Subject: Overhead delta picking robots for our packing lines

We pack toys and games at several sites. People now pick the pieces off a moving belt and lay them in trays, and we cannot staff the late shifts. We want an overhead delta robot that picks each piece, turns it to any angle and sets it down. We would fit about 200 cells a year.

The working space is 1,130 mm across and 200 mm high. The payload is 3 kg with the gripper, and the tool flange must stand 240 N, which is 3 kg lifted at 7 g. With 0.1 kg on the tool, we want 25 mm up, 305 mm across, 25 mm down and back again in 0.4 s. Please include a small suction cup for puzzle tiles of a few grams. We make the heavier grippers ourselves, to ISO 9409-1-25-4-M4.

The robot hangs under our beams from three M16 bolts on a 736 mm circle, with two 10 mm dowels. The fixed body must stay within 900 mm across and 120 mm above the mounting face, plugs apart, and the robot within 100 kg. There is no floor space for a control cabinet. Each cell has one 230 V, 16 A single-phase outlet, two belt encoders, Ethernet and a two-channel stop circuit. Stopping must not depend on software, and the electrics must follow EN 60204-1. The halls are dry, with carton dust and drips from cold pipes overhead.

We run and repair the machines ourselves. A fitter with hand tools should change any drive within an hour and restore its zero without a measuring rig.

We can pay about €16,000 each. We assume that you have the usual machine builder's shop, with sheet metal, welding, machining, printing and assembly, and suppliers for castings, forgings, mouldings, extrusions, gears, grinding, coatings and circuit boards.

**Design reasoning**

**What the working space asks of the arms**

I start at the corners of the working space. Three cranks on a 200 mm radius move a platform whose ball pairs lie on a 50 mm radius. The farthest corner is opposite an arm, 565 mm out and 808 mm below the shoulders. Its ball plane point is then √(715² + 808²) = 1,079 mm from that shoulder. A 350 mm crank with its balls 42 mm below the axis is 353 mm long, so a 700 mm forearm would not get there. I take 800 mm. I set the arms' limits at -40 and 100 degrees below horizontal. With its top 600 mm below the shoulders, the space would ask for -41.4 degrees about 440 mm out under each arm, and lose up to 7 mm of height there. So I lay it 608 to 808 mm below them, where the arms swing from -39.8 to 93 degrees.

The heavy case is 240 N at the tool with the platform out under one arm. That arm's forearms carry about 1.06 times the load, at a lever of 0.35 m: 240 × 1.06 × 0.35 = 89 N m. I choose a stock 750 W servo with a 25 to 1 planetary reducer. It gives 3,000 / 25 = 120 rpm, or 720 degrees a second, with 55 N m rated and 160 N m peak. With 16 to 1 the arm would be faster, but the peak falls to 102 N m, and the moving parts need an estimated 45 N m on top of the payload's 89. Direct-drive motors would need no gears, but they don't suit the price. The reducer's own taper roller bearings carry the arm, so I add none.

Each upper arm is a 60 × 55 mm carbon tube, bought and cut, bonded between a milled 7075 hub and a milled 6061 elbow head. An aluminium tube of that size would weigh 293 g, against 168 g. The six forearm rods are 16 × 13.6 mm carbon, 61 g each against 107 g.

The rods must also lean sideways: asin(565 / 800) = 45 degrees. Ordinary rod ends stop far short of that. So each rod end has an open acetal cup on a hardened 19 mm ball. Two springs across each end of a pair hold the cups on. With 3 kg at 7 g, rods that lean sideways pull at a cup with about 120 N, and springs of 1.4 mm wire would hold it with only 2 × 44 = 88 N. I take 1.6 mm wire: each spring pulls with 20 N + 2.7 N/mm × 22 mm = 79 N, and the two with 158 N. To spread a pair against them would take about 2 × (79 + 2.7 × 9.5) = 210 N, so a fitter first pulls the springs off with a spring hook, at about 90 N each.

The price of open cups is that a hard blow from the side can knock them off too. A link across each end of a pair must keep them on, and the fitter unhooks it first. This need is still missed. The link must turn on the spring pins as the rods lean, but the springs reach 19 mm from the middle of a rod and the pins only 17.5 mm. Longer pins that clear platform and shaft everywhere, and the blow that pins and link must stand, have to be worked out.

**Turning the piece**

The simplest fourth axis is a motor on the platform. The 200 W servo and its reducer weigh 2 kg, two thirds of the payload, and their cables would flex at every pick. I put them in the middle of the base and drive the tool through a telescopic shaft with two cardan joints. Only a 6 mm vacuum hose then runs along an arm. Both shaft forks lie in one plane, so the tool does not turn as the platform travels.

The shaft must span 604 to 983 mm between its cardans and lean atan(565 / 604) = 43.1 degrees. It slides from 586 to 986 mm. The outer tube is carbon. The inner one is an aluminium extrusion with two ribs for the torque, running in two PET half bushes that set screws close on the ribs as they wear.

If all three arms overran together, the cardans could stand from about 460 to 1,130 mm apart, which two tubes cannot follow. A third tube would add play and cost. So the controller limits the arms jointly, and each end of the slide has a crash buffer of aluminium honeycomb. The three drives can push with 3 × 160 / 0.32 = 1.5 kN near the short end, which must leave it unmarked. It crushes at 2.4 kN over 25 mm and takes 60 J. That only equals my estimate for three arms at full speed, and drives that still push add up to 1.5 kN × 25 mm = 37.5 J. So a longer crush stroke, or a cut-off that stops the drives first, has to be worked out before release. The 2.4 kN is below the needle bearings' 2.6 kN by just 8%, so the supplier must confirm how far the buffers' force varies. A crushed buffer has to be replaced.

On the platform the spindle turns in a preloaded pair of 7002 bearings. A ring between them passes the vacuum into the hollow spindle.

**One body for drives and electronics**

With no cabinet allowed, the base holds everything. I considered a welded frame with covers, but it has many seams to seal against dust, and its drive seats need machining after welding anyway. I choose one sand casting in A356, with 8 mm walls, thicker round its openings, and 1 degree of draft: a cone under a round flange, with three lobes for the shoulder drives and a bay above each motor. At 200 a year a metal die of this size would not pay; a pattern and cores do. The seats are machined afterwards.

Three of the four drive boards sit on milled aluminium panels that close the bays. Their heat passes into the panel, and through a filled silicone gasket into the casting. The fourth board, power board, controller, 24 V supply and safety relay stand on a laser-cut tray. Making our own boards round bought power modules saves four packaged drives and the room for them.

Air enters through foam filters in three turned caps under the floor and leaves by a fan in the top panel, under a printed drip hood. The lid is spun and seals on a sponge cord. The motor covers are moulded in ABS.

The leads are tied to a lacing frame 90 mm above the tray. Power leads run beneath its bars and signal leads on top, and the incoming mains has a bar of its own, so that they stay apart. Each kind of job has its own plug.

**Putting it together, and apart again**

Each shoulder drive is a unit of flange, reducer and motor. The reducer's 118 mm flange passes the lobe's 120 mm bore, so the unit slides in from the arm side. Then come the fourth drive, the tray and its wiring, the panels, the arms, the shaft with the platform, the rods with their springs, and last the tool, covers, lid and top panel.

For a repair the fitter removes the motor cover, unplugs the motor, takes the springs and then the rods off the arm, unbolts it, pulls the rubber buffer off the arm's end stop, unscrews the drive flange and draws the unit out. An 8 mm pin through the hub into the drive flange sets the arm level for its zero, and a 3 mm pin does the same for the tool. Each bay panel comes out with its board still plugged in. Three buttons under the floor release the brakes, one for each arm, as long as there is 24 V. With the mains off they do nothing, so the need to free a caught hand is missed then. A 24 V battery must feed them, with 3 × 0.5 = 1.5 A for all three brakes. Its place beside the full tray, its charging and its leads have to be worked out.

**Against the brief**

- Working space 1,130 × 200 mm: met, 608 to 808 mm below the shoulders. The arms use -39.8 to 93 degrees of -40 to 100, and the shaft 604 to √(565² + 804²) = 983 mm of 586 to 986. The tool flange then works 976 to 1,176 mm below the mounting face, and the robot must hang at the height over the belt that suits this.
- 3 kg and 240 N: the drives carry the load for short moments, with 89 N m at the rim against 160 peak and 55 rated. Missed is the full 7 g with 3 kg out there. The moving parts add about 45 N m and the arm's and rotor's inertia about 50, so I expect nearer 6 g. The full 7 g takes at least 89 + 45 + 50 = 184 N m and so larger servos, if motor covers, drive boards and crash buffers can take them: is 6 g enough for you? The controller limits 3 kg to 6 g out there. By the same estimates that takes 78 + 39 + 43 = 160 N m, all that the drives have, so the final limit must be set from measured torque. Near the rim between two arms, where the rods lean sideways, 240 N alone takes about 80 of the 158 N that hold a cup on its ball. At 7 g the moving parts make it about 80 × 134 / 89 = 120 N, which leaves a margin of 1.3.
- Cycle of 0.4 s: to be tested. It needs 4 × 0.355 / 0.2² = 36 m/s² and about 3.6 / 0.35 = 10 rad/s, or 590 degrees a second of the 720.
- Any angle: met, with one turn each way.
- Suction cup for tiles: the cup is fitted and lifts 2.6 N, where a 5 g tile at 7 g takes 0.005 × 8 × 9.81 = 0.4 N. Heavier pieces need the customer's gripper. The vacuum source and its valve are not in the model and must be chosen: do your cells have compressed air, or must a pump share the outlet?
- Tool flange and mounting: met, to the given patterns, with four M4 on 25 mm, and three M16 on 2 × 368 = 736 mm beside two 10 mm dowels. The flange's 240 N hang on spindle bearings with a static rating of 3.2 kN.
- Body within 900 mm: met, 801 mm over the flange. Height within 120 mm: met, 92 mm to the fan's screw heads.
- Mass within 100 kg: met by estimate, 80 kg.
- No cabinet: met.
- One 16 A outlet: 2,300 W, about 14 A with the rectifier's current peaks; to be measured.
- Encoders, Ethernet and stop circuit: met, each with a socket of its own.
- Stop without software and EN 60204-1: a bought category 4 relay cuts the gate supply and the brakes' current after 0.3 s. The whole circuit is still to be assessed and tested.
- Dust and drips: filters, gaskets and hood are there; to be tested. It is no machine for hosing down.
- Drive changed in an hour: to be tested, and with it how well the springs come off by hand. Zero without a rig: met by the pins.
- €16,000: not costed. Stock servos and reducers, cut carbon tubes, the single casting and our own drive boards serve it.

**Rods that can still come off**

The links, the battery, and the longer crush stroke or the cut-off for the shaft's buffers are not in the model below. All three must be fitted and tested before any robot is released.

design.py (build123d, millimetres) builds the pieces and their assembly, and ends with product, the parts list, where each made piece names the folder of its shop programs. Its other words: bodies: what moves as one, the first standing still; joins: how the copies of a body hold; joints: a tree, each at 0 in the pose drawn; stops: copies that meet at the end of a range; loops: pins that close a linkage; couples: gears, screws, belts and cables; springs: their two ends; cables: drawn only; order: each copy with the way it comes from, and how far; show: about six seconds of the product at work; stands: false if it is held, hung or bolted down; mounted: what a wall, door or bench holds; carries: the load of its use; yearly: how many are made in a year; spec: the ratings, loads, sizes and flows of such a product; drives: what moves each axis; tools: tool points with their payload; unit: two parts of one bought reducer or screw. Part 1 of 5:

FILE: design.py
"""Overhead four-axis delta picking robot, 1130 mm working diameter, 3 kg, with its controller and drives in the base."""

import functools
import math

from build123d import *


# Skeleton. An arm's frame has x outward, y along the shoulder axis toward the motor, and z up from the shoulder plane.
ARMS = (240, 0, 120)  # directions of arms 1, 2 and 3
SHOULDER_R = 200
UPPER_ARM = 350
ELBOW_DROP = 42  # balls below the arm's axis
FOREARM = 800
PAIR = 100  # between the balls of a pair
PLATFORM_R = 50
POSE = (8.2, -19, 21.2)  # arms below horizontal
SWING = (-40, 100)  # of each arm; the controller keeps the three together within the workspace
TOP_CARDAN = 52  # above the shoulder plane: the shaft clears the lobes all over the workspace, 1130 across and 608 to 808 below that plane
LOW_CARDAN = 56  # above the platform's balls
SHAFT_SPAN = (586, 986)  # between the cardans, from buffer to buffer; the workspace takes 604 to 983

# Metric threads and screw heads (across, high, key)
PITCH = {3: 0.5, 4: 0.7, 5: 0.8, 6: 1, 8: 1.25, 15: 1, 16: 2}
CLEAR = {3: 3.4, 4: 4.5, 5: 5.5, 6: 6.6, 16: 17.5}
CAP_HEAD = {3: (5.5, 3, 2.5), 4: (7, 4, 3), 5: (8.5, 5, 4), 6: (10, 6, 5)}
BUTTON_HEAD = {3: (5.7, 1.65, 2), 4: (7.6, 2.2, 2.5), 5: (9.5, 2.75, 3)}
LEAD, SMALL_LEAD = 0.5, 0.3  # lead-in chamfers
EDGE_BREAK = 0.5  # on the cut rims of the housing's flange and the lid
PILOT_PLAY = 0.03

# Housing
WALL = 8
DRAFT = 1
BLEND = 8
FLOOR_Z = 123
CONE_R = (235, 333)  # at the floor, at the flange
FLANGE_R = 400
FLANGE_Z = (320, 344)
LAND_R, LAND_H = 386, 2  # the flange's machined face
RIM_LEAN = math.tan(math.radians(1.5 * DRAFT))
RIM_R = FLANGE_R + (FLANGE_Z[1] - LAND_H - FLANGE_Z[0]) * RIM_LEAN  # at the parting
FLANGE_EDGE, FLANGE_COVE, FLOOR_EDGE = 14, 16, 12
RUN_OUT = 440  # the height at which the cone, carried on, has swallowed the pods
MOUTH_R = 296
MOUNT_R, MOUNT_TURN, MOUNT_PAD, MOUNT_Z = 368, -25, 40, 322  # M16 bolts on spot faces
DOWEL_TURN, DOWEL_D = -19, 10
LOBE_R = 92
LOBE_Y = (37, 194)  # level with the shoulder axis, before the cover's seat is milled
LOBE_WALL = 16  # round both openings
DRIVE_SEAT_Y, DRIVE_SEAT_D, DRIVE_BORE, DRIVE_LEAD = 40, 146, 120, 1
COVER_SEAT_Y, COVER_SEAT_TOP, COVER_TAP = 186, 110, 7.5
WINDOW_R, WINDOW_TOP, WINDOW_CORNER = 66, 84, 20  # the motor passes here
BAY_TURN = 60  # from its arm; a bay's frame has x outward
BAY_X, BAY_END, BAY_Z = 329, 58, 133
BAY_CORNER, BAY_COVE, BAY_WALL = 26, 16, 18
DRAIN_D, DRAIN_AT = 4, (286, 143.5)  # in the end wall of each bay, at its floor
PANEL_SEAT = 326
BOSS_D = 22
TRAY_Z = 150
TRAY_BOSSES = ((200, -12), (72, 60))  # radius, degrees from each arm
TWIST_SEAT_Z, TWIST_SEAT_D, TWIST_SPOT_Z, TWIST_SPOT_D = 133, 76, 125, 66
# One stop at each shoulder meets a horn of the hub 2 degrees past either end of the swing. An arm at full speed brings 20 J: the buffer gives 6 mm at 8 kN, which is 150 MPa in the post.
BUFFER_R, BUFFER_TURN, OVERTRAVEL = 90, 225, 2
BUFFER_D, BUFFER_BORE, BUFFER_STUD, BUFFER_SEAT, BUFFER_BOSS = 50, 19.5, 22, 32, 24  # the buffer is stretched over its post
POST_D, POST_HEAD, POST_COLLAR, POST_FLATS, POST_Z = 20, 23, 30, 27, (10, 35, 38)  # heights of collar, head and end
POST_THREAD, POST_RELIEF, POST_COVE = 16, (13, 4), 1
POST_FACE_D, POST_FACE_AT = 125, (-25, -38)  # the drive seat is widened to take the post's collar
HOSE_AT, UNION_HOLE = (100, -84), 14.5
BUTTON_AT, BUTTON_PITCH, BUTTON_HOLE = (60, 120), 30, 16.5  # a brake release for each arm, under the floor: one hand presses, the other holds the platform

# Covers
GASKET, GASKET_FREE, GASKET_LAP = 1, 1.5, 2  # closed-cell foam: as fitted, as cut, and back from the cast window
PAD_FREE = 1.2  # the panels' gaskets are of heat-conducting silicone, so that the casting takes the drives' heat
LIMITER, LIMITER_HOLE = (6, 4.3), 6.4  # the cover screws clamp through metal sleeves, which set that squeeze
COVER_R, COVER_TOP, COVER_CORNER, COVER_WALL = 90, 108, 8, 3
COVER_H, COVER_NOSE = 114, 34
COVER_ROOT = (71, 94, -72, 38, 66)  # half width, top, bottom, upper and lower corner radius
COVER_TIP = (54, 62, -52, 38, 44)
COVER_SCREW_R, COVER_SCREW_TOP, COVER_SCREW_TURNS = 80, 96, (-8, 45, 90, 135, 188)
PANEL_AT = (-29, 225)  # middle, in the bay's y and z
PANEL_W, PANEL_H, PANEL_T, PANEL_CORNER, PANEL_GAP = 132, 168, 3, 7, 1.5
PANEL_PITCH = (120, 78)
HATCH_W, HATCH_H, HATCH_CORNER = 106, 142, 10
SINK_W, SINK_H, SINK_T, SINK_CORNER = 100, 136, 8, 8  # the panel's inner field spreads the drive's heat
VENT_R, VENT_TURN = 202, -30
VENT_D, VENT_H, VENT_WALL, VENT_POST, VENT_GAP = 84, 12, 3, 20, 3
VENT_COUNTERBORE, VENT_EDGE = (11, 6), 2
VENT_HOLES, VENT_HOLE, VENT_HOLE_R = 6, 14, 20
FILTER_PAD = 12  # open-cell foam in each cap, up to the floor
LID_R, LID_T, LID_H, LID_BEND = 322, 2, 56, 12
LID_SLOPE_R, LID_HOLE, LID_SCREW_R, LID_SCREWS = (292, 230), 226, 310, 12
LID_CORD, LID_CORD_R, LID_GROOVE = 3, 302, (5, 2)  # sponge cord, stretched round the inner wall of its groove in the flange: that groove's middle, width and depth
PLATE_D, PLATE_T, PLATE_SCREW_R, PLATE_SCREWS = 270, 2, 125, 6  # interface panel
PLATE_SHIM = (8, 4.1)  # rings that set the squeeze of its gasket
PORT_R, CLINCH_HOLE = 84, 5.4
PORTS = {"mains": 135, "vacuum": 0, "stop": 180, "ethernet": 215, "belt 1": 250, "belt 2": 285, "io": 320}  # degrees
PORT_HOLES = {"mains": 20.2, "vacuum": UNION_HOLE}
PORT_HOLE = 16.2
SIGNAL_PORTS = {"stop": ("Stop socket", "A", 8), "ethernet": ("Ethernet socket", "D", 4), "belt 1": ("Signal socket", "A", 4), "belt 2": ("Signal socket", "A", 4),
                "io": ("IO socket", "B", 5)}  # M12, IEC 61076-2-101: coding and pins, so that no plug fits the socket of another job
GRILLE_PITCH, GRILLE_SLOT, GRILLE = 8, 5, (36, 56, 68, 74, 76, 74, 68, 56, 36)  # slot lengths
SCREEN_SIDE, SCREEN_T = 83.8, 3.5  # wire mesh over the grille
HOOD_D, HOOD_H, HOOD_WALL, HOOD_GAP, HOOD_LEG, HOOD_EDGE = 130, 19, 2.5, 8, 10, 6  # keeps drips off it

# Shoulder drive. Its pieces have z along the shoulder axis, toward the motor, with z = 0 in the arm's middle plane.
RING_D, RING_Z = 144, (31, 50)  # drive flange
RING_PLAY = 0.06
RING_SCREW_R, RING_SCREWS, RING_COUNTERBORE = 65.5, 8, (9.5, 5)
RING_DOWEL, RING_DOWEL_L = 5, 16
ZERO_R, ZERO_D, ZERO_DEPTH = 51, 8, 8  # a gauge pin through the hub into the drive flange sets the arm level, the encoder's zero
O_RING, O_GROOVE_D, O_GROOVE_W, O_GROOVE_Z = (116, 2), 116.8, 2.65, 43.5
SEAL_D, SEAL_W = 80, 8
OUTPUT_D, OUTPUT_Z, OUTPUT_SCREW_R = 63, 24, 25  # ISO 9409-1-50-7-M6
REDUCER_PILOT, REDUCER_FLANGE, REDUCER_D = 90, 118, 94
REDUCER_Z = (39, 57, 108, 132)  # nose, back of flange, motor adapter, motor face
REDUCER_SCREW_R = 54.5
TAPER_BEARING, TAPER_Z = (55, 80, 14, 66), (42, 64)  # bore, outside, width, between the rings
SUN_D, INPUT_D, GEARS_END = 18, 38, 92
INPUT_BEARING = (55, 110, 120)  # across, from, to; drawn as one with the hub that it carries
RATIO = 25
MOTOR_SIDE, MOTOR_PILOT, MOTOR_SCREW_R, MOTOR_SHAFT = 80, 70, 45, 19  # 80-frame servo flange
MOTOR_FLANGE, MOTOR_L, MOTOR_BORE, MOTOR_SHAFT_L = 8, 122, 72, 35
MOTOR_BEARING, MOTOR_BEARING_Z = (20, 42, 12, 27), (0, 76)  # 6004
ROTOR_D, STACK_Z = 43, (20, 70)
BRAKE_D, BRAKE_Z = 70, (88, 106, 111, 115)  # coil, disc, plate, end
ENCODER_D, ENCODER_L = 62, 26
LEAD_X, LEAD_Z = 10, (96, 135)  # power and encoder sockets behind the motor's face

# Upper arm, in the arm's frame about the shoulder axis
HUB_R, HUB_W, HUB_WEB, HUB_POCKET, HUB_EDGE = 45, 54, 12, 78, 2
HORN_L, HORN_TIP, HORN_LEAN, HORN_Y, HORN_COVE, HORN_EDGE = 70, 14, (60, 42), 7, 12, 4  # the two horns that meet the buffer; the lower one's tip stands 10 past the drive flange
HUB_PIN, HUB_PIN_L, HUB_PIN_CORE, HUB_PIN_PLAY = 6, 16, 5.8, 0.01  # the dowel is pressed into the bare hub by half its length, and slides into the reducer's H7 hole
HUB_VENT, HUB_VENT_X = 3, 68  # lets the air out as the spigots go in
COLLAR_D, COLLAR_X = 62, (76, 96)
TUBE_D, TUBE_BORE = 60, 55
BOND = 0.2  # play of bonded spigots, on the diameter
KEY_PIN, ARM_PIN_L, SHAFT_PIN_L, KEY_PIN_AT = 3, 6, 4, 12  # a spring pin clocks each bond of the upper arms and the outer tube, this far from the tube's end
SPIGOT_L, SPIGOT_BORE, HUB_BORE_X = 48, 48, 62
HEAD_D, HEAD_X, HEAD_EDGE = 64, (-14, 18), 8  # elbow head, about the balls
LUG_T, LUG_EDGE, LUG_COVE, HEAD_FLOOR = 16, 6, 12, 5

# Ball joints and forearms
BALL_D, NECK_D, NECK_L, NECK_COVE = 19, 7.5, 12, 2.5
STUD_D, STUD_FLATS, STUD_COLLAR = 13, 11, (17, 23)  # from the ball's centre
STUD_THREAD, STUD_TAP, STUD_RELIEF, RELIEF_COVE = 13, 15, (6.2, 3), 0.5
BAR = PAIR - 2 * STUD_COLLAR[1]  # between the studs' shoulders
CUP_D, CUP_H, CUP_PLAY, CUP_PRESS = 22, 6.5, 0.06, 0.06
CUP_BORE, CUP_NECK, CUP_BARB = 14, (15.9, 1.6), (16.6, 1.2)  # the cup snaps through the eye: across and long
EYE_D, EYE_T, EYE_HOLE = 27, 8, 16
ROD_OFFSET = 3  # the rod's axis lies outside the ball's centre
SOCKET_NECK, SOCKET_Z = 11, (23, 29, 45, 68)  # neck's end, collar, shoulder, spigot's end
FLAT_END, SOCKET_BORE = 20, (9, 20)
ROD_D, ROD_BORE = 16, 13.6  # both sockets are bonded while they lie on the two balls of a jig, which sets length and phase
PIN_Z, PIN_D, PIN_L, PIN_FLATS, PIN_SPOT = 36, 4, 35, 11, 8
PIN_PRESS, PIN_FLAT_CORNER = 0.02, 3
BUSH_D, BUSH_L, BUSH_GROOVE, BUSH_NECK = 10, 12.5, (7, 2), (7.5, 4.5)
SPRING_X = 14  # each side of the rods
SPRING_D, SPRING_WIRE, SPRING_COILS, SPRING_PLAY = 10, 1.6, 36, 0.2

# Platform and tool, about the middle of the ball plane
DECK_T, NOTCH_R, NOTCH_W, NOTCH_CORNER = 14, 26, 20, 6
DECK_HOLE, DECK_HOLE_R = 14, 33
NAVE_D, NAVE_TOP, NAVE_LIP = 40, 18, 29
BEARING = (15, 32, 9, 21)  # 7002, a matched pair back to back: bore, outside, width, inner ring
AIR_Z, AIR_RING, AIR_GROOVE, AIR_PLAY = 1, 12, (2.5, 1), 0.06  # spacer between the outer rings: its middle and length; groove's width and depth
STACK = [AIR_Z + side * (AIR_RING / 2 + BEARING[2]) for side in (-1, 1)]  # the pair's outer faces
AIR_CORD, AIR_SEAL, AIR_SEAL_Z = 1, (1.3, 0.8), 3.4  # its two static O-rings: cord; groove's width and depth
GLIDE_GROOVE, GLIDE_RING, GLIDE_CORD, GLIDE_PLAY = (23.9, 2.2), (21, 2.1), 1.78, 0.3  # its two rotary seals, greased with PFPE: groove and PTFE ring, across and wide
CAP_D, CAP_BORE, CAP_T, CAP_LIP, CAP_SCREW_R, CAP_SCREWS, CAP_TAP = 48, 28, 4, 2.5, 20.5, 6, 9  # the cap clamps the outer rings against the lip
CAP_GAP = 0.8  # to the platform; matched rings may be 0.5 narrower together, and the cap still bears on them
CAP_Z = STACK[0] - CAP_LIP
NAVE_LOW = CAP_Z + CAP_T + CAP_GAP
CAP_PIN, CAP_PIN_DEPTH = (3, 10), 5.5  # the dowel that clocks the cap
GAUGE_D, GAUGE_Z, GAUGE_DEPTH, GAUGE_LUG = 3, -20, 4, (8, 6.5)  # a gauge pin through a lug of the cap into the tool flange is the zero of axis 4; the lug's width and height
NUT_D, NUT_T, NUT_SLOT, NUT_RELIEF = 25, 5, (4, 2), (13.4, 1.5)  # KM2 lock nut, DIN 981, which clamps the inner rings
TAB_D, TAB_T, TABS, TAB_RISE, TAB_PLAY, KEYWAY_FLOOR = 28, 1, 11, 1.6, 0.2, 6  # MB2 tab washer, DIN 5406, in a keyway of the spindle
AIR_TURN, AIR_BORE, AIR_CROSS = 300, 4, 2.5
FITTING_H, FITTING_REACH, FITTING_D = 13, 21, 12.8
TOOL_D, TOOL_Z, TOOL_SCREW_R, TOOL_PILOT, TOOL_PIN = 31.5, (-24, -17), 12.5, (16, 5), (4, 10)  # ISO 9409-1-25-4-M4
RING_SHOULDER, AIR_RELIEF, BEARING_PRESS = 19, 26, 0.01  # the lower seat is m5; the upper is h5, so that the nut can move that ring, and a hand take it off to reach the seals
TOOL_CORD, TOOL_SEAL = 1.5, 2.1  # the pilot's chamfer squeezes an O-ring by 18%
TOOL_SEATED = TOOL_SEAL * (2 - math.sqrt(2))
ADAPTER_D, ADAPTER_T, ADAPTER_PILOT, ADAPTER_COUNTERBORE = 35, 7, 4.5, (7.5, 4.5)
HOLDER_D, HOLDER_L, HOLDER_EDGE, HOLDER_THREAD, HOLDER_PORT = 25, 46, 3, 9, 28
SUCKER_D, SUCKER_H = 10, 15
HOSE_D, TIE_EYE, UNION_Z = 6, 4, (-24, 10)
TIES = ((185, 170), (255, 130), (325, 160))  # these grip the hose on the rod: from the elbow, and turned about the rod
# From the last tie to the platform 590 mm of hose stand in a bow, which stays slack all over the workspace.
HOSE_BOW, HOSE_BOW_WAY = (255, 35, 52), (-0.3, -0.4, -1)  # up, aside and out from the air elbow, and the heading there
# From the floor to the first tie 720 mm of hose hang free; the farthest corner of the workspace takes 630.
HOSE_LOOP = (((*HOSE_AT, 0), (0, 0, -1)), ((155, -180, -50), (1, -0.2, 0)), ((240, -105, -30), (0.5, 1, 0.25)))  # point and heading
HOSE_CREST = (125, 10, -42)  # where the loop passes under the upper arm

# Fourth axis. A fork has its cardan's centre at the origin, its pins along x and its shank along +z.
TWIST_RATIO = 10
TWIST_SIDE, TWIST_PILOT, TWIST_SCREW_R, TWIST_SHAFT, TWIST_SHAFT_L, TWIST_L = 60, 40, 26, 14, 35, 78  # size 60 reducer
TWIST_BEARING = (42, 56, 65)  # as INPUT_BEARING
SMALL_PILOT, SMALL_SCREW_R, SMALL_L, SMALL_FLANGE = 50, 35, 76, 7  # 60-frame servo flange
FORK_D, FORK_GAP, FORK_EAR, FORK_THROAT, FORK_TIP, FORK_ROOT = 33, 17, 12, 18, 5, 4
FORK_SHOULDER, FORK_SPIGOT = 22, 24
FORK_VENT = 6  # the telescope breathes through the outer fork
SEATS = {"hub": (13, 17, 26, 33), "drive": (TWIST_SHAFT, 44, 54, 67)}  # of the forks on shafts: bore, its floor, cross pin, end
CROSS_PIN_D, CROSS_PIN_L = 5, 30
CROSS_W, CROSS_T, CROSS_ARM, TRUNNION, TRUNNION_L = 16.9, 8, 8, 4, 14
NEEDLE_D, NEEDLE_L, NEEDLE_WALL, NEEDLE, NEEDLES = 8, 8, 0.5, 1.5, 8  # BK0408, greased for life
OUTER_D, OUTER_BORE = 28, 26
SLEEVE_D, SLEEVE_START, SLEEVE_END, SLEEVE_TAPER, FERRULE_D, FERRULE_L = 32, 150, 266, 16, 30, 10
INNER_D, INNER_BORE, RIB_W, RIB_SPAN = 20, 17, 6, 25
LEDGE_SPAN, LEDGE_H = 20, 10  # a milled ledge beside each rib guides the tube sideways
GUIDE_D, GUIDE_L, RIB_PLAY, LEDGE_PLAY = 26.6, 40, 0.04, 0.1  # two half bushes, which set screws close on the ribs until nothing rocks
RAW_PLAY = 0.8  # the bushes touch only milled faces, and stay half so far off the extruded ones, which hold 0.2
SET_SCREW, SET_DOG, SET_GRIP, SET_Z = (5, 6), (3.5, 2.5), 0.05, (-7, -20, -33)  # their dog points key the halves to the nose
NOSE_D, NOSE_SOCKET, NOSE_PLAY = 33, 20, 0.1
PLUG_SPIGOT, PLUG_PLAY, PLUG_PEG = 24, 0.3, 7
TUBE_PIN, TUBE_PIN_L, TUBE_PIN_WALL, TUBE_PIN_TAPER, TUBE_PIN_SLOT = 4, 24, 0.8, 0.75, 0.48  # through the inner tube's ribs and its fork and plug
# Three arms that overrun together reach the telescope's ends before their own stops. Each end has a crash buffer of wound aluminium honeycomb, which stands the drives' full 1.5 kN unmarked,
# and crushes at a steady 2.4 kN, under the needle cups' static rating of 2.6: its stroke takes the 60 J of all three arms at full speed. It is then changed.
CUSHION, CUSHION_STROKE, CUSHION_WASHER = (25, 18, 33), 25, 1.5  # outside, bore, length
GUIDE_END = SHAFT_SPAN[0] - FORK_SHOULDER - CUSHION_STROKE
OUTER_END = GUIDE_END - GUIDE_L
INNER_END = SHAFT_SPAN[1] - OUTER_END  # from the lower cardan
PLUG_NECK = CUSHION_WASHER + CUSHION[2]
PLUG_TOP = SHAFT_SPAN[0] - FORK_SHOULDER - CUSHION[2] - INNER_END

TRAY_R, TRAY_T, TRAY_HOLE, TRAY_HOSE = 232, 4, 100, 24
TRAY_TOP = TRAY_Z + TRAY_T
GROMMET_AT, GROMMET, GROMMET_BEAD = (28, 210), (10, 14, 19, 2.5), 0.6  # for the release buttons' leads: bore, hole, rim and its height
BOARD_T, BOARD_EDGE, BOARD_HOLE, BOARD_CORNER, SPACER = 1.6, 5, 3.2, 4, 6
DRIVE_BOARD, POWER_BOARD, CONTROL_BOARD = (96, 132), (208, 116), (156, 100)
DRIVE_NOTCH, DRIVE_EARTHS = (12, 37), [(-43, -61), (-43, -43)]  # a corner of each drive board is cut away for two earth screws in the bare metal: the motor's, the panel's
POWER_SPACER, POWER_POSTS = 15, [(-65, -44), (-63, 34), (-19, 0), (22, -39), (70, -39), (30, 17), (66, 17)]  # besides its corners: by every plug, and round the capacitors
BRIDGE, BRIDGE_AT, BRIDGE_HOLE, BRIDGE_PORT = (28.6, 28.6, 11.2), (-21, 30), 5.3, 10  # the rectifier, KBPC-W, is screwed to the tray under the power board
BRIDGE_LEADS = [(2.35, -9.05), (9.05, 9.05), (-9.05, 9.05), (-9.05, -9.05)]
CAN_D, CAN_H, CAN_HOLE, CAN_PITCH, CANS = 35, 50, 2, 10, [(12 + 36 * k, -6) for k in range(3)]  # bus capacitors
MAINS_HOLE, MAINS_PINS = 2.8, [(side * x, y) for side in (-1, 1) for x, y in ((5, -2.2), (5, 2.2), (10.7, 1.85))]  # pins and pegs of the mains header, Mini-Fit Sr
DRIVE_SOCKETS = {"bus": (26, -56), "motor": (-8, -56), "control": (22, 58), "encoder": (-6, 58), "brake": (-27, 58)}
POWER_SOCKETS = {"mains": (-78, 47), "supply": (-76, -48), "resistor": (80, 50), "relays": (-52, -50), "bus 1": (14, -51), "bus 2": (62, -51), "bus 3": (38, -51), "bus 4": (86, -51)}
CONTROL_SOCKETS = {"inlet": (-60, 43), "relays": (-40, 42), "drive 3": (-12, 42), "drive 4": (18, 42), "drive 2": (48, 42), "drive 1": (-54, -42), "stop": (-29, -42),
                   "ethernet": (-10, -42), "belt 1": (8, -42), "belt 2": (26, -42), "io": (44, -42), "battery": (-68, 0), "fan": (68, 14), "thermostat": (68, 26), "button": (66, 0)}
PLUG_SIZES = {10: (12, 32, "600 V 50 A"), 7.62: (9, 22, "630 V 12 A"), 5.08: (9, 22, "630 V 12 A"), 3.81: (8, 18, "160 V 8 A"), 2.5: (6, 10, "250 V 3 A"), 2: (4.5, 8, "100 V 2 A")}  # by pitch: width, height, rating
PLUG_KINDS = {"bus": ("Power plug", 7.62, 2), "mains": ("Mains plug", 10, 2), "motor": ("Motor plug", 7.62, 4), "supply": ("Supply plug", 5.08, 2), "resistor": ("Resistor plug", 5.08, 3),
              "inlet": ("Inlet plug", 3.81, 2), "button": ("Button plug", 3.81, 4), "brake": ("Two-way plug", 2.5, 2), "fan": ("Three-way plug", 2.5, 3), "belt": ("Four-way plug", 2.5, 4),
              "relays": ("Five-way plug", 2.5, 5), "encoder": ("Six-way plug", 2.5, 6), "stop": ("Seven-way plug", 2.5, 7), **dict.fromkeys(("control", "drive"), ("Eight-way plug", 2.5, 8)),
              "battery": ("Battery plug", 2, 2), "thermostat": ("Cut-out plug", 2, 3), "ethernet": ("Ethernet plug", 2, 4), "io": ("IO plug", 2, 5)}  # pitch and ways: each job has its own
MODULE, MODULE_ROWS, MODULE_AT = (44.4, 22, 5.4), 25.2, (0, -28)  # the power module under each drive board, SDIP-25L
MODULE_PITCH, MODULE_SLOT, MODULE_PORT, FOIL = 39.3, 3.2, 6.5, 0.2  # its two screws, their holes in the board, and the heat-conducting foil under it
MODULE_HOLES = [(MODULE_AT[0] + side * MODULE_PITCH / 2, MODULE_AT[1]) for side in (-1, 1)]
ON_TRAY = {"power": (0, 127, 0), "control": (0, -132, 0), "drive": (138, 0, 0), "supply": (-145, -8, 90), "filter": (-135, 122, 90), "resistor": (138, 120, 90),
           "battery": (-106, -125, 90), "earth": (-210, 0, 90), "choke": (123, -133, 0), "relay": (70, 0, 90)}  # x, y, turn
FEET = {"supply": [(x, y) for x in (-52.5, 52.5) for y in (-38.5, 38.5)], "filter": [(-37.5, 0), (37.5, 0)], "resistor": [(-17.5, -18.5), (17.5, 18.5)],
        "battery": [(-33, 0), (33, 0)], "earth": [(-43, 0), (43, 0)], "choke": [(x, y) for x in (-32, 32) for y in (-31, 31)], "relay": [(-56, 0), (56, 0)]}
SUPPLY, FILTER, RESISTOR, BATTERY, CHOKE, RELAY = (129, 97, 30), (64, 50, 40), (65, 27, 26), (57, 18, 17), (84, 52, 74), (98, 22.5, 120)
FOOT_T, SUPPLY_TERMINAL, PORT_TAIL = 2, 17, 15
EARTH_BAR, EARTH_WAYS, EARTH_PITCH = (74, 10, 12), 10, 7
EARTH_AT, LID_EARTH, PLATE_EARTH = (-128, -86), (-140, 0), (0, 84)  # the housing's own earth screw, and the studs under lid and interface panel
LUGS, LUG_LEAF, LUG_SLEEVE = {4: (8.5, 4.3, 18.3), 5: (9.5, 5.3, 17.8)}, 0.8, (4.9, 10.5)  # ring terminals by screw: ring, hole, reach
LUG_ANGLED = (8.5, 13)  # where the barrel of an angled one stands, and its height
LOCK_WASHERS = {4: (7.6, 4.1, 0.9), 5: (9.2, 5.1, 1.2)}  # DIN 127 B
FAN_SIDE, FAN_T, FAN_PITCH, FAN_BORE, FAN_HUB, FAN_FLANGE = 80, 25, 71.5, 76.4, 35, 4
PLATE_Z = FLANGE_Z[1] + LID_H + LID_T + GASKET

# Harness. A lacing frame stands on posts over the tray: power and earth leads are tied beneath it, signal leads and hose on top along other ways, the incoming mains on a bar of its own
FRAME_R, FRAME_W, FRAME_T, FRAME_PAD, FRAME_COVE = 255, 12, TRAY_T, 18, 3
FRAME_POST = (5, 8, 90)  # thread, across flats, height
FRAME_Z = TRAY_TOP + FRAME_POST[2]
BAY_BAR_X, BAY_BAR_Y = 190, (-170, -105, -38)  # the bar behind each hatch, in the bay's frame: its root, its post and its end
EAST_X, WEST_X, MIDDLE_X = 105, -90, 45  # the other bars
SOUTH_Y, NORTH_Y, MAINS_Y, TWIST_Y, FOOT_Y = -130, 80, 120, -62, -20
FRAME_BARS = {"south": ((-219, SOUTH_Y), (EAST_X, SOUTH_Y)), "east": ((EAST_X, -232), (EAST_X, 232)), "west": ((WEST_X, 238), (WEST_X, SOUTH_Y)), "north": ((242, NORTH_Y), (0, NORTH_Y)),
              "diagonal": ((0, NORTH_Y), (-250, -50)), "feed 2": ((EAST_X, 30), (186, 112)), "feed 3": ((-190, 105), (WEST_X, 33)), "buttons": ((MIDDLE_X, 251), (MIDDLE_X, NORTH_Y)),
              "mains": ((MIDDLE_X, MAINS_Y), (WEST_X, MAINS_Y)), "twist": ((EAST_X, TWIST_Y), (57, TWIST_Y)), "foot": ((254, FOOT_Y), (215, FOOT_Y))}
FRAME_FEET = [(MIDDLE_X, 195), (WEST_X, 200), (-165, SOUTH_Y), (EAST_X, -190), (-50, 54), FRAME_BARS["foot"][1]]  # its posts, besides those behind the hatches
FINGER_TURN, FINGER_PITCH, FINGER_FLAT, FINGER_BEND, FINGER_L = 35, 30, 2, 5, 55  # two fingers of the tray are bent down into each lobe, for the motor's leads and the encoder's
FINGER_TIES = (132, 104)  # heights
TIE_W, TIE_T, TIE_HEAD, TIE_LUG = 3.6, 1.2, (6.4, 6, 4.6), (8.8, 1.8)  # strap; head's length, width and height; screw eye, across and thick
TIE_POST, TIE_STUD = (3, 5.5, 50), (20, 5.5)  # under the interface panel, and on each bay panel by a stud: its length, and how deep it goes
POST_TAP = 3  # depth of a post's threads, in diameters
BUNDLES = (3, 5, 7, 9, 11, 14, 16, 18)  # across: the ties are drawn closed to these
ON_TOP, BENEATH = 1, -1
# Each tie's last number is the angle round the bundle at which its first lead lies; the others follow in the same sense
RING_TIES = {"R1": (1, 255), "R2": (25, 315), "R3": (49, 330), "R4": (73, 0), "R5": (97, 0), "R6": (121, -135),
             "R7": (145, 330), "R8": (169, -150), "R9": (193, 300), "R10": (289, 195), "R11": (313, 165), "R12": (337, 285)}  # degrees round the ring
BAR_TIES = {"S1": ("south", 112, ON_TOP, 60), "S2": ("south", 185, ON_TOP, 0), "S3": ("south", 255, ON_TOP, 345), "E1": ("east", 155, ON_TOP, 345), "E2": ("east", 240, ON_TOP, 60),
            "E3": ("east", 365, BENEATH, 90), "W1": ("west", 300, ON_TOP, 240), "W2": ("west", 232, ON_TOP, 180), "W3": ("west", 165, BENEATH, -15), "F1": ("feed 2", 45, ON_TOP, -240),
            "F2": ("feed 3", 60, ON_TOP, 165), "B1": ("buttons", 90, ON_TOP, 300), "B2": ("buttons", 150, ON_TOP, 345), "N1": ("north", 182, BENEATH, 195), "N2": ("north", 115, BENEATH, 240),
            "N3": ("north", 35, BENEATH, 300), "D1": ("diagonal", 165, BENEATH, 300), "D2": ("diagonal", 128, BENEATH, -45), "D3": ("diagonal", 30, BENEATH, -30), "M1": ("mains", 100, ON_TOP, 210),
            "T1": ("twist", 32, BENEATH, -90), "A0": ("bay 1", 35, ON_TOP, 30)}  # from the bar's start
PLATE_TIES = {"P1": (46, -72, 33, 270), "P2": (-45, -84, 232, 150), "P3": (-22, 66, 195, -330)}  # posts under the interface panel: x, y, heading
# Service loops are tied at both ends and laced in the middle. They let the interface panel stand on edge beside its opening, and each bay panel come out 200 with all its leads on
LOOM_LACES = {"L1": (-212, -135, 90), "L2": (90, 110, -15)}  # x, y
LOOM_LACE_Z, POWER_LACE, SIGNAL_LACE = 310, (258, -165, 208), (190, -63, 362)  # the last two in the bay's frame
GROMMET_CLOCK, BAY_CLOCKS = -255, {"A": 0, "V": 150, "H": -60, "U": 75, "G": 75, "J": -195, "K": -300}
LEAD_BEND, LOOP_BENDS = 3.5, {"L": 32, "V": 32, "U": 25}  # radius: in diameters, and on both sides of each kind of lace
ARC_STEP = 40  # degrees between a lead's points in a bend

UP = (Align.CENTER, Align.CENTER, Align.MIN)
DOWN = (Align.CENTER, Align.CENTER, Align.MAX)


def polar(radius, degrees):
    return radius * math.cos(math.radians(degrees)), radius * math.sin(math.radians(degrees))


def circle_of(radius, count, start=0):
    return [polar(radius, start + 360 * k / count) for k in range(count)]


def turned_by(point, degrees):
    return tuple(Vector(*point).rotate(Axis.Z, degrees))[:2]


def board_holes(size):
    (x, y), *others = [(i * (size[0] / 2 - BOARD_EDGE), j * (size[1] / 2 - BOARD_EDGE)) for i in (-1, 1) for j in (-1, 1)]
    return [(x + DRIVE_NOTCH[0] if size == DRIVE_BOARD else x, y), *others, *(POWER_POSTS if size == POWER_BOARD else [])]


def on_tray(name, points):
    x, y, turn = ON_TRAY[name]
    return [(x + u, y + v) for u, v in (turned_by(p, turn) for p in points)]


# Hole patterns that two pieces share
COVER_SCREWS = [(side * COVER_SCREW_R, COVER_SCREW_TOP) for side in (-1, 1)] + [polar(COVER_SCREW_R, -turn) for turn in COVER_SCREW_TURNS]
PANEL_SCREWS = [(i * PANEL_PITCH[0] / 2, j * PANEL_PITCH[1]) for i in (-1, 1) for j in (-1, 0, 1)]
RING_HOLES, RING_PIN = circle_of(RING_SCREW_R, RING_SCREWS), polar(RING_SCREW_R, 180 / RING_SCREWS)
REDUCER_HOLES = circle_of(REDUCER_SCREW_R, 8, 22.5)
MOTOR_HOLES = circle_of(MOTOR_SCREW_R, 4, 45)
HUB_DOWEL, *HUB_HOLES = circle_of(OUTPUT_SCREW_R, 8)
TWIST_HOLES = circle_of(TWIST_SCREW_R, 4, 45)
SMALL_HOLES = circle_of(SMALL_SCREW_R, 4, 45)
TOOL_HOLES, TOOL_DOWEL = circle_of(TOOL_SCREW_R, 4, 45), (TOOL_SCREW_R, 0)
CAP_HOLES, CAP_DOWEL = circle_of(CAP_SCREW_R, CAP_SCREWS, 30), polar(CAP_SCREW_R, 60)
LID_HOLES = circle_of(LID_SCREW_R, LID_SCREWS, 15)
PLATE_HOLES = circle_of(PLATE_SCREW_R, PLATE_SCREWS, 30)
FAN_HOLES = [(i * FAN_PITCH / 2, j * FAN_PITCH / 2) for i in (-1, 1) for j in (-1, 1)]
TRAY_HOLES = [polar(radius, arm + turn) for radius, turn in TRAY_BOSSES for arm in ARMS]
BOSSES = [*TRAY_HOLES, EARTH_AT]
VENTS = [polar(VENT_R, arm + VENT_TURN) for arm in ARMS]
BUTTONS = [(BUTTON_AT[0], BUTTON_AT[1] + k * BUTTON_PITCH) for k in range(3)]
AIR_HOLES = [turned_by((VENT_R + u, v), arm + VENT_TURN) for arm in ARMS for u, v in circle_of(VENT_HOLE_R, VENT_HOLES)[1:]]
MOUNTS = [polar(MOUNT_R, arm + MOUNT_TURN) for arm in ARMS]
DOWELS = [polar(MOUNT_R, arm + DOWEL_TURN) for arm in ARMS[:2]]
BUFFER = polar(BUFFER_R, BUFFER_TURN)
ARM_PINS = [(COLLAR_X[1] + KEY_PIN_AT, 0), (UPPER_ARM + HEAD_X[0] - KEY_PIN_AT, 0)]  # from above
SHAFT_KEYS = [(0, FORK_SHOULDER + KEY_PIN_AT), (0, OUTER_END - KEY_PIN_AT)]  # along x
TUBE_PINS = [(0, FORK_SHOULDER + FORK_SPIGOT / 2), (0, INNER_END - PLUG_SPIGOT / 2)]
TRAY_BOARDS = {"drive": DRIVE_BOARD, "power": POWER_BOARD, "control": CONTROL_BOARD}
TRAY_SPACERS = [p for name, size in TRAY_BOARDS.items() for p in on_tray(name, board_holes(size))]
TRAY_FEET = [p for name in FEET if name != "supply" for p in on_tray(name, FEET[name])]
TRAY_TAPS = {3: TRAY_SPACERS + on_tray("drive", MODULE_HOLES), 4: TRAY_FEET + on_tray("drive", DRIVE_EARTHS[:1]), 5: on_tray("power", [BRIDGE_AT])}
BAY_BARS = [[turned_by((BAY_BAR_X, y), arm + BAY_TURN) for y in BAY_BAR_Y] for arm in ARMS]
LACING_BARS = {**FRAME_BARS, **{f"bay {k + 1}": (root, tip) for k, (root, _, tip) in enumerate(BAY_BARS)}}
FRAME_HOLES = [*(post for _, post, _ in BAY_BARS), *FRAME_FEET]
FINGERS = [Rot(0, 0, arm + FINGER_TURN) * Pos(TRAY_R + FINGER_FLAT, side * FINGER_PITCH / 2) for arm in ARMS for side in (-1, 1)]  # where each bend begins
TIE_CORNERS = board_holes(DRIVE_BOARD)[2:]  # on a bay panel these two corners are held by tie posts in place of screws

# Seats on the housing, in an arm's frame
HUB_PLANE = Plane((0, 0, 0), (1, 0, 0), (0, 1, 0))
DRIVE_PLANE = Plane((SHOULDER_R, 0, 0), (1, 0, 0), (0, 1, 0))  # its y points down
COVER_PLANE = Plane((SHOULDER_R, COVER_SEAT_Y, 0), (-1, 0, 0), (0, 1, 0))
PANEL_PLANE = Plane(Rot(0, 0, BAY_TURN) * Plane((PANEL_SEAT, *PANEL_AT), (0, 1, 0), (1, 0, 0)).location)
SINK_PLANE = Plane((0, 0, -SINK_T), (-1, 0, 0), (0, 0, -1))  # in the panel's frame
DRAIN_PLANE = Plane(Rot(0, 0, BAY_TURN) * Plane((DRAIN_AT[0], BAY_END, DRAIN_AT[1]), (1, 0, 0), (0, 1, 0)).location)


def rounded_outline(points):
    """A face through points (x, y) or (x, y, corner radius)."""
    with BuildSketch(mode=Mode.PRIVATE) as outline:
        with BuildLine():
            Polyline(*[p[:2] for p in points], close=True)
        make_face()
        for x, y, radius in (p for p in points if len(p) > 2):
            fillet(outline.vertices().sort_by_distance((x, y, 0))[0], radius)
    face = outline.sketch_local.face()
    return face if face.normal_at().Z > 0 else -face


def revolved(points):
    """The solid that a profile of (radius, z) or (radius, z, corner radius) sweeps about z."""
    with BuildPart() as solid:
        revolve(Plane.XZ * rounded_outline(points), Axis.Z)
    return solid.part


def sleeve(outside, bore, z0, z1):
    with BuildPart() as tube:
        with BuildSketch(Plane.XY.offset(z0)):
            Circle(outside / 2)
            Circle(bore / 2, mode=Mode.SUBTRACT)
        extrude(amount=z1 - z0)
    return tube.part


def drills(points, d, z0, z1, plane=Plane.XY):
    """Cylinders from z0 to z1 of a plane, to be subtracted as holes."""
    return [plane.location * Pos(x, y, min(z0, z1)) * Solid.make_cylinder(d / 2, abs(z1 - z0)) for x, y in points]


def taps(points, d, z0, z1, plane=Plane.XY):
    """Blind tapped holes from the face at z0: thread to z1, and the tap drill three pitches further."""
    end = z1 + math.copysign(3 * PITCH[d], z1 - z0)
    return [a.fuse(b) for a, b in zip(drills(points, d, z0, z1, plane), drills(points, tap_drill(d), z0, end, plane))]


def reams(points, d, z0, z1, plane=Plane.XY):
    """Blind reamed holes from the face at z0: to size as far as z1, and drilled a little further."""
    return [a.fuse(b) for a, b in zip(drills(points, d, z0, z1, plane), drills(points, round(d) - 0.2, z0, z1 + math.copysign(1, z1 - z0), plane))]


def tap_drill(d):
    return round(d - PITCH[d] + 0.01, 1)


def lead_in(d, z, way, plane=Plane.XY, size=LEAD):
    """The chamfer at the mouth of a bore that runs from z along way (1 or -1), to be subtracted."""
    return plane.location * Solid.make_cone(d / 2 + size, d / 2, size, Plane((0, 0, z), z_dir=(0, 0, way)))


# ---------------------------------------------------------------- housing and covers

def u_outline(radius, top, corner):
    """The shape of a lobe: a half round below the axis, straight sides above it."""
    with BuildSketch(mode=Mode.PRIVATE) as outline:
        with BuildLine():
            Polyline((radius, 0), (radius, top), (-radius, top), (-radius, 0))
            ThreePointArc((-radius, 0), (0, -radius), (radius, 0))
        make_face()
        fillet(outline.vertices().group_by(Axis.Y)[-1], corner)
    return outline.sketch_local.face()


def drafted(distance, turn, z):
    """A cast wall that faces the way turn, at that distance from the middle at height z."""
    return Plane((*polar(distance, turn), z), z_dir=(*polar(1, turn), -math.tan(math.radians(DRAFT))))


def edges_in(part, *planes):
    return ShapeList(e for e in part.edges() if all(abs(p.to_local_coords(e @ t).Z) < 1e-3 for p in planes for t in (0, 0.5, 1)))


def pod(inside):
    """A drive lobe with the bay above its motor: the outside, or the room in it."""
    wall, ends, front = (WALL, LOBE_WALL, BAY_WALL) if inside else (0, 0, 0)
    slope, top, low = math.tan(math.radians(DRAFT)), RUN_OUT if inside else FLANGE_Z[0] + 5, -LOBE_R - WALL
    radius, far, soffit, step = LOBE_R - wall, COVER_SEAT_Y - ends if inside else LOBE_Y[1], BAY_Z + wall, FLOOR_Z + wall + WALL / 2
    x, z = polar(radius, -DRAFT)
    arm_side = drafted(-LOBE_Y[0] - ends, -90, 0)
    motor_side = Plane((0, COVER_SEAT_Y, 0), (1, 0, 0), arm_side.z_dir)
    outer = Plane(motor_side.from_local_coords((SHOULDER_R + x, z)), z_dir=motor_side.x_dir * x + motor_side.y_dir * z)
    bay_face, bay_end = drafted(BAY_X - front, BAY_TURN, BAY_Z), drafted(BAY_END - wall, BAY_TURN + 90, BAY_Z)
    with BuildPart() as lobe:
        with BuildSketch(motor_side):
            with BuildLine():
                Polyline((SHOULDER_R + x, z), (SHOULDER_R + x + (top - z) * slope, top), (0, top), (0, step), (SHOULDER_R - x - (step - z) * slope, step), (SHOULDER_R - x, z))
                ThreePointArc((SHOULDER_R - x, z), (SHOULDER_R, -radius), (SHOULDER_R + x, z))
            make_face()
        extrude(amount=FLANGE_R, both=True)
        for side in (arm_side, bay_face, bay_end):
            split(bisect_by=side, keep=Keep.BOTTOM)
        under_bay = [(far - low * slope, low), (2 * FLANGE_R, low), (2 * FLANGE_R, soffit), (far - soffit * slope, soffit, BAY_COVE + wall)]
        extrude(Plane.YZ * rounded_outline(under_bay), FLANGE_R, mode=Mode.SUBTRACT)
        fillet(edges_in(lobe, outer, bay_face), BAY_CORNER - wall)
        fillet(edges_in(lobe, arm_side).filter_by(GeomType.CIRCLE), BLEND)
        fillet(edges_in(lobe, bay_face, bay_end), BLEND + 2)
        level = Plane.XY.offset(soffit)
        fillet(edges_in(lobe, bay_face, level), BLEND - 2)
    return lobe.part


def with_pods(bowl, inside):
    """The bowl with its three pods, blended where they meet."""
    one = pod(inside)
    bodies = [bowl.rotate(Axis.Z, -15), *(one.rotate(Axis.Z, arm) for arm in ARMS)]
    with BuildPart() as whole:
        for body in bodies:
            add(body)
        fillet(new_edges(*bodies, combined=whole.part), BLEND)
    return whole.part


@functools.cache
def housing_skin(stock=0):
    low, rim, top = FLANGE_Z[0], FLANGE_Z[1] - LAND_H, FLANGE_Z[1] + stock
    land = [(RIM_R, rim), (LAND_R + LAND_H * RIM_LEAN, rim), (LAND_R - stock * RIM_LEAN, top), (0, top)]
    return with_pods(revolved([(0, FLOOR_Z), (CONE_R[0], FLOOR_Z, FLOOR_EDGE), (CONE_R[1], low, FLANGE_COVE), (FLANGE_R, low, FLANGE_EDGE), *land]), False)

@functools.cache
def housing_room(stock=0):
    """All that the core leaves free: the room round its bosses, the mouth, and the openings for drives, motors and panels."""
    floor, deck, top = FLOOR_Z + WALL, FLANGE_Z[0], RUN_OUT + WALL
    flare = (CONE_R[1] - CONE_R[0]) / (deck - FLOOR_Z)
    inset = WALL * math.hypot(1, flare)
    bowl = with_pods(revolved([(0, floor), (CONE_R[0] + WALL * flare - inset, floor, FLOOR_EDGE), (CONE_R[1] - inset + flare * (top - deck), top), (0, top)]), True)

    def boss(d, top):
        return revolved([(0, floor - 1), (d / 2 + 6, floor - 1), (d / 2 + 6, floor), (d / 2, floor, min(4, top - floor - 0.5)), (d / 2, top + stock), (0, top + stock)])

    tray_boss, twist_boss = boss(BOSS_D, TRAY_Z), boss(TWIST_SEAT_D, TWIST_SEAT_Z)
    stop_boss, = drills([BUFFER], BUFFER_SEAT, DRIVE_SEAT_Y + WALL, DRIVE_SEAT_Y + BUFFER_BOSS, DRIVE_PLANE)
    with BuildPart() as openings:
        extrude(COVER_PLANE * u_outline(WINDOW_R, WINDOW_TOP, WINDOW_CORNER), LOBE_WALL + WALL, both=True)
        with BuildSketch(PANEL_PLANE.offset(WALL)):
            RectangleRounded(HATCH_W, HATCH_H, HATCH_CORNER)
        extrude(amount=-BAY_WALL - 2 * WALL)
        add(drills([(0, 0)], DRIVE_BORE - 2 * stock, LOBE_Y[0] - WALL, LOBE_Y[0] + LOBE_WALL + WALL, DRIVE_PLANE))
    with BuildPart() as room:
        add(bowl)
        split(bisect_by=Plane.XY.offset(deck), keep=Keep.BOTTOM)
        with Locations((0, 0, deck)):
            Cylinder(MOUTH_R, FLANGE_Z[1] + stock - deck, align=UP)
        add([openings.part.rotate(Axis.Z, arm) for arm in ARMS])
        with Locations(*BOSSES):
            add(tray_boss, mode=Mode.SUBTRACT)
        add(twist_boss, mode=Mode.SUBTRACT)
        add([stop_boss.rotate(Axis.Z, arm) for arm in ARMS], mode=Mode.SUBTRACT)
    return room.part


def broken_rim(radius, z):
    """The chamfer on the upper edge of a round step, to be subtracted."""
    return revolved([(radius - 2 * EDGE_BREAK, z + EDGE_BREAK), (radius + EDGE_BREAK, z - 2 * EDGE_BREAK), (radius + EDGE_BREAK, z + EDGE_BREAK)])


def make_housing():
    skin, room = housing_skin(), housing_room()
    chamfers = [broken_rim(RIM_R, FLANGE_Z[1] - LAND_H), broken_rim(LAND_R, FLANGE_Z[1]), lead_in(2 * (MOUTH_R - EDGE_BREAK), FLANGE_Z[1], -1, size=2 * EDGE_BREAK)]
    cord_groove = sleeve(2 * LID_CORD_R + LID_GROOVE[0], 2 * LID_CORD_R - LID_GROOVE[0], FLANGE_Z[1] - LID_GROOVE[1], FLANGE_Z[1])
    with BuildPart() as seats:  # what is machined on each lobe and bay
        add(drills([(0, 0)], DRIVE_SEAT_D, DRIVE_SEAT_Y - WALL, DRIVE_SEAT_Y, DRIVE_PLANE))
        add(lead_in(DRIVE_BORE, DRIVE_SEAT_Y, 1, DRIVE_PLANE, DRIVE_LEAD))
        add(drills(RING_HOLES, 5, DRIVE_SEAT_Y, DRIVE_SEAT_Y + LOBE_WALL + 1, DRIVE_PLANE))
        add(drills([RING_PIN], RING_DOWEL - PIN_PRESS, DRIVE_SEAT_Y, DRIVE_SEAT_Y + LOBE_WALL + 1, DRIVE_PLANE))
        with BuildSketch(DRIVE_PLANE.offset(DRIVE_SEAT_Y)):
            SlotCenterPoint(Vector(POST_FACE_AT) / 2, POST_FACE_AT, POST_FACE_D)
        extrude(amount=-WALL)
        add(drills([BUFFER], POST_THREAD, DRIVE_SEAT_Y, DRIVE_SEAT_Y + BUFFER_BOSS, DRIVE_PLANE))
        add(drills([(0, 0)], DRAIN_D, WALL, -2 * WALL, DRAIN_PLANE))
        with BuildSketch(COVER_PLANE):
            with Locations((0, COVER_SEAT_TOP)):
                Rectangle(2 * (LOBE_R + WALL), COVER_SEAT_TOP + LOBE_R + WALL, align=(Align.CENTER, Align.MAX))
        extrude(amount=LOBE_WALL)
        add(taps(COVER_SCREWS, 4, 0, -COVER_TAP, COVER_PLANE))
        with BuildSketch(PANEL_PLANE):
            RectangleRounded(PANEL_W + 2 * PANEL_GAP, PANEL_H + 2 * PANEL_GAP, PANEL_CORNER + PANEL_GAP)
        extrude(amount=WALL)
        add(taps(PANEL_SCREWS, 4, 0, -COVER_TAP, PANEL_PLANE))
    with BuildPart() as housing:
        add(skin)
        add(room, mode=Mode.SUBTRACT)
        add([seats.part.rotate(Axis.Z, arm) for arm in ARMS], mode=Mode.SUBTRACT)
        add(drills(MOUNTS, MOUNT_PAD, MOUNT_Z - WALL, MOUNT_Z) + drills([(0, 0)], TWIST_SPOT_D, FLOOR_Z, TWIST_SPOT_Z), mode=Mode.SUBTRACT)
        flange = drills(MOUNTS, CLEAR[16], *FLANGE_Z) + drills(DOWELS, DOWEL_D, *FLANGE_Z) + taps(LID_HOLES, 4, FLANGE_Z[1], FLANGE_Z[1] - 10)
        floor = (FLOOR_Z, FLOOR_Z + WALL + 1)
        vents = drills(VENTS, 6, *floor) + drills(AIR_HOLES, VENT_HOLE, *floor) + drills([HOSE_AT], UNION_HOLE, *floor) + drills(BUTTONS, BUTTON_HOLE, *floor)
        twist = drills([(0, 0)], TWIST_PILOT, FLOOR_Z, TWIST_SEAT_Z) + drills(TWIST_HOLES, CLEAR[5], FLOOR_Z, TWIST_SEAT_Z)
        add(flange + vents + twist + taps(BOSSES, 5, TRAY_Z, TRAY_Z - 10), mode=Mode.SUBTRACT)
        add([cord_groove, *chamfers], mode=Mode.SUBTRACT)
    return housing.part


def cover_dome(inset):
    """The dome over a motor, or with inset the room in it."""
    def section(half, top, bottom, upper, lower):
        x, high, low = half - inset, top - inset, bottom + inset
        return rounded_outline([(x, low, lower - inset), (x, high, upper - inset), (-x, high, upper - inset), (-x, low, lower - inset)])

    with BuildPart() as dome:
        loft([section(*COVER_ROOT), Pos(0, 0, COVER_H - inset) * section(*COVER_TIP)], ruled=True)
        fillet(dome.edges().group_by(Axis.Z)[-1], COVER_NOSE - inset)
    return dome.part


def make_motor_cover():
    dome, room = cover_dome(0), cover_dome(COVER_WALL)
    with BuildPart() as cover:
        rim = extrude(u_outline(COVER_R, COVER_TOP, COVER_CORNER), COVER_WALL)
        add(dome)
        fillet([e for e in new_edges(rim, dome, combined=cover.part) if (e @ 0.5).Z > 1], COVER_WALL)
        add(room, mode=Mode.SUBTRACT)
        add(drills(COVER_SCREWS, LIMITER_HOLE, 0, COVER_WALL), mode=Mode.SUBTRACT)
    return cover.part


def make_cover_gasket():
    with BuildPart() as gasket:
        with BuildSketch():
            add(u_outline(COVER_R, COVER_TOP, COVER_CORNER))
            add(u_outline(WINDOW_R + GASKET_LAP, WINDOW_TOP + GASKET_LAP, WINDOW_CORNER), mode=Mode.SUBTRACT)
            with Locations(*COVER_SCREWS):
                Circle(LIMITER[0] / 2, mode=Mode.SUBTRACT)
        extrude(amount=GASKET_FREE)
    return gasket.part


def make_bay_panel():
    with BuildPart() as panel:
        with BuildSketch():
            RectangleRounded(PANEL_W, PANEL_H, PANEL_CORNER)
        extrude(amount=PANEL_T)
        with BuildSketch():
            RectangleRounded(SINK_W, SINK_H, SINK_CORNER)
        extrude(amount=-SINK_T)
        add(drills(PANEL_SCREWS, LIMITER_HOLE, 0, PANEL_T) + taps(board_holes(DRIVE_BOARD) + MODULE_HOLES, 3, 0, -6, SINK_PLANE), mode=Mode.SUBTRACT)
        add(taps(DRIVE_EARTHS, 4, 0, -COVER_TAP, SINK_PLANE), mode=Mode.SUBTRACT)
    return panel.part


def make_panel_gasket():
    with BuildPart() as gasket:
        with BuildSketch():
            RectangleRounded(PANEL_W, PANEL_H, PANEL_CORNER)
            RectangleRounded(HATCH_W, HATCH_H, HATCH_CORNER, mode=Mode.SUBTRACT)
            with Locations(*PANEL_SCREWS):
                Circle(LIMITER[0] / 2, mode=Mode.SUBTRACT)
        extrude(amount=PAD_FREE)
    return gasket.part


def vent_profile():
    rim, post, hole, sink = VENT_D / 2, VENT_POST / 2, CLEAR[6] / 2, VENT_COUNTERBORE[0] / 2
    return [(sink, 0), (rim, 0, VENT_EDGE), (rim, VENT_H), (post, VENT_H), (post, VENT_H + VENT_GAP), (hole, VENT_H + VENT_GAP), (hole, VENT_COUNTERBORE[1]), (sink, VENT_COUNTERBORE[1])]


def make_vent_cap():
    """Air passes over its rim into the holes of the floor."""
    hollow = sleeve(VENT_D - 2 * VENT_WALL, VENT_POST, VENT_WALL, VENT_H)
    with BuildPart() as cap:
        revolve(Plane.XZ * rounded_outline(vent_profile()), Axis.Z)
        add(hollow, mode=Mode.SUBTRACT)
    return cap.part


def make_filter_pad():
    return sleeve(VENT_D - 2 * VENT_WALL, VENT_POST, 0, FILTER_PAD)


def lid_profile():
    """The lid's underside, from the middle outward."""
    return [(LID_HOLE / 2, LID_H), (LID_SLOPE_R[1], LID_H, 3 * LID_BEND), (LID_SLOPE_R[0], 0, LID_BEND), (LID_R, 0)]


def make_lid():
    hole, crown, foot, rim = lid_profile()
    shift = LID_T * math.tan(math.atan2(LID_H, foot[0] - crown[0]) / 2)
    top = [(rim[0], LID_T), (foot[0] + shift, LID_T, foot[2] - LID_T), (crown[0] + shift, LID_H + LID_T, crown[2] + LID_T), (hole[0], LID_H + LID_T)]
    with BuildPart() as lid:
        revolve(Plane.XZ * rounded_outline([hole, crown, foot, rim, *top]), Axis.Z)
        chamfer([e for e in lid.edges().filter_by(GeomType.CIRCLE) if round(e.radius, 2) in (hole[0], rim[0])], EDGE_BREAK)
        add(drills(LID_HOLES, CLEAR[4], 0, LID_T) + drills(PLATE_HOLES, CLINCH_HOLE, LID_H, LID_H + LID_T) + drills([LID_EARTH], 4, LID_H, LID_H + LID_T), mode=Mode.SUBTRACT)
    return lid.part


def make_interface_panel():
    with BuildPart() as plate:
        with BuildSketch():
            Circle(PLATE_D / 2)
            with Locations(*PLATE_HOLES, *FAN_HOLES):
                Circle(CLEAR[4] / 2, mode=Mode.SUBTRACT)
            with Locations(PLATE_EARTH):
                Circle(2, mode=Mode.SUBTRACT)
            with Locations(*[at[:2] for at in PLATE_TIES.values()]):
                Circle(CLEAR[TIE_POST[0]] / 2, mode=Mode.SUBTRACT)
            for port, turn in PORTS.items():
                with Locations(polar(PORT_R, turn)):
                    Circle(PORT_HOLES.get(port, PORT_HOLE) / 2, mode=Mode.SUBTRACT)
            for k, length in enumerate(GRILLE):
                with Locations((0, (k - len(GRILLE) // 2) * GRILLE_PITCH)):
                    SlotOverall(length, GRILLE_SLOT, mode=Mode.SUBTRACT)
        extrude(amount=PLATE_T)
    return plate.part


def make_interface_gasket():
    with BuildPart() as gasket:
        with BuildSketch():
            Circle(PLATE_D / 2)
            Circle(LID_HOLE / 2 + GASKET_LAP, mode=Mode.SUBTRACT)
            with Locations(*PLATE_HOLES):
                Circle(PLATE_SHIM[0] / 2, mode=Mode.SUBTRACT)
        extrude(amount=GASKET_FREE)
    return gasket.part


def make_fan_hood():
    """Stands on the fan's screen, z = 0 at the interface panel."""
    top, rim = HOOD_GAP + HOOD_H, HOOD_D / 2
    with BuildPart() as hood:
        revolve(Plane.XZ * rounded_outline([(0, top), (rim, top, HOOD_EDGE), (rim, HOOD_GAP), (rim - HOOD_WALL, HOOD_GAP),
                                            (rim - HOOD_WALL, top - HOOD_WALL, HOOD_EDGE - HOOD_WALL), (0, top - HOOD_WALL)]), Axis.Z)
        add(drills(FAN_HOLES, HOOD_LEG, SCREEN_T, top))
        add(drills(FAN_HOLES, CLEAR[4], SCREEN_T, top), mode=Mode.SUBTRACT)
    return hood.part


def tray_blank():
    with BuildPart() as blank:
        with BuildSketch():
            Circle(TRAY_R)
            with Locations(*FINGERS):
                Rectangle(FRAME_W, FRAME_W, align=(Align.MAX, Align.CENTER))
            Circle(TRAY_HOLE / 2, mode=Mode.SUBTRACT)
            for points, d in (([HOSE_AT], TRAY_HOSE), ([GROMMET_AT], GROMMET[1]), (BOSSES + FRAME_HOLES, CLEAR[5]), (on_tray("supply", FEET["supply"]), CLEAR[3])):
                with Locations(*points):
                    Circle(d / 2, mode=Mode.SUBTRACT)
        extrude(amount=TRAY_T)
    return blank.part


def finger_outline(length):
    """Along x, with a round end that keeps its ties on."""
    with BuildSketch(mode=Mode.PRIVATE) as outline:
        Rectangle(length, FRAME_W, align=(Align.MIN, Align.CENTER))
        with Locations((length, 0)):
            Circle(FRAME_PAD / 2)
    return outline.sketch_local.face()


def make_tray():
    blank, leg = tray_blank(), finger_outline(FINGER_L)
    with BuildPart() as finger:
        with BuildSketch(Plane.YZ):
            Rectangle(FRAME_W, TRAY_T, align=(Align.CENTER, Align.MIN))
        revolve(axis=Axis((0, 0, -FINGER_BEND), (0, 1, 0)), revolution_arc=90)
        extrude(Plane((FINGER_BEND, 0, -FINGER_BEND), (0, 0, -1), (1, 0, 0)) * leg, TRAY_T, dir=(1, 0, 0))
    with BuildPart() as tray:
        add(blank)
        with Locations(*FINGERS):
            add(finger.part)
        for d, points in TRAY_TAPS.items():
            add(drills(points, d, 0, TRAY_T), mode=Mode.SUBTRACT)
    return tray.part


def along_bar(name, distance):
    """A place on a bar of the lacing frame, with x along the bar."""
    start, stop = (Vector(point) for point in LACING_BARS[name])
    return Plane(start, stop - start, (0, 0, 1)).location * Pos(distance, 0)
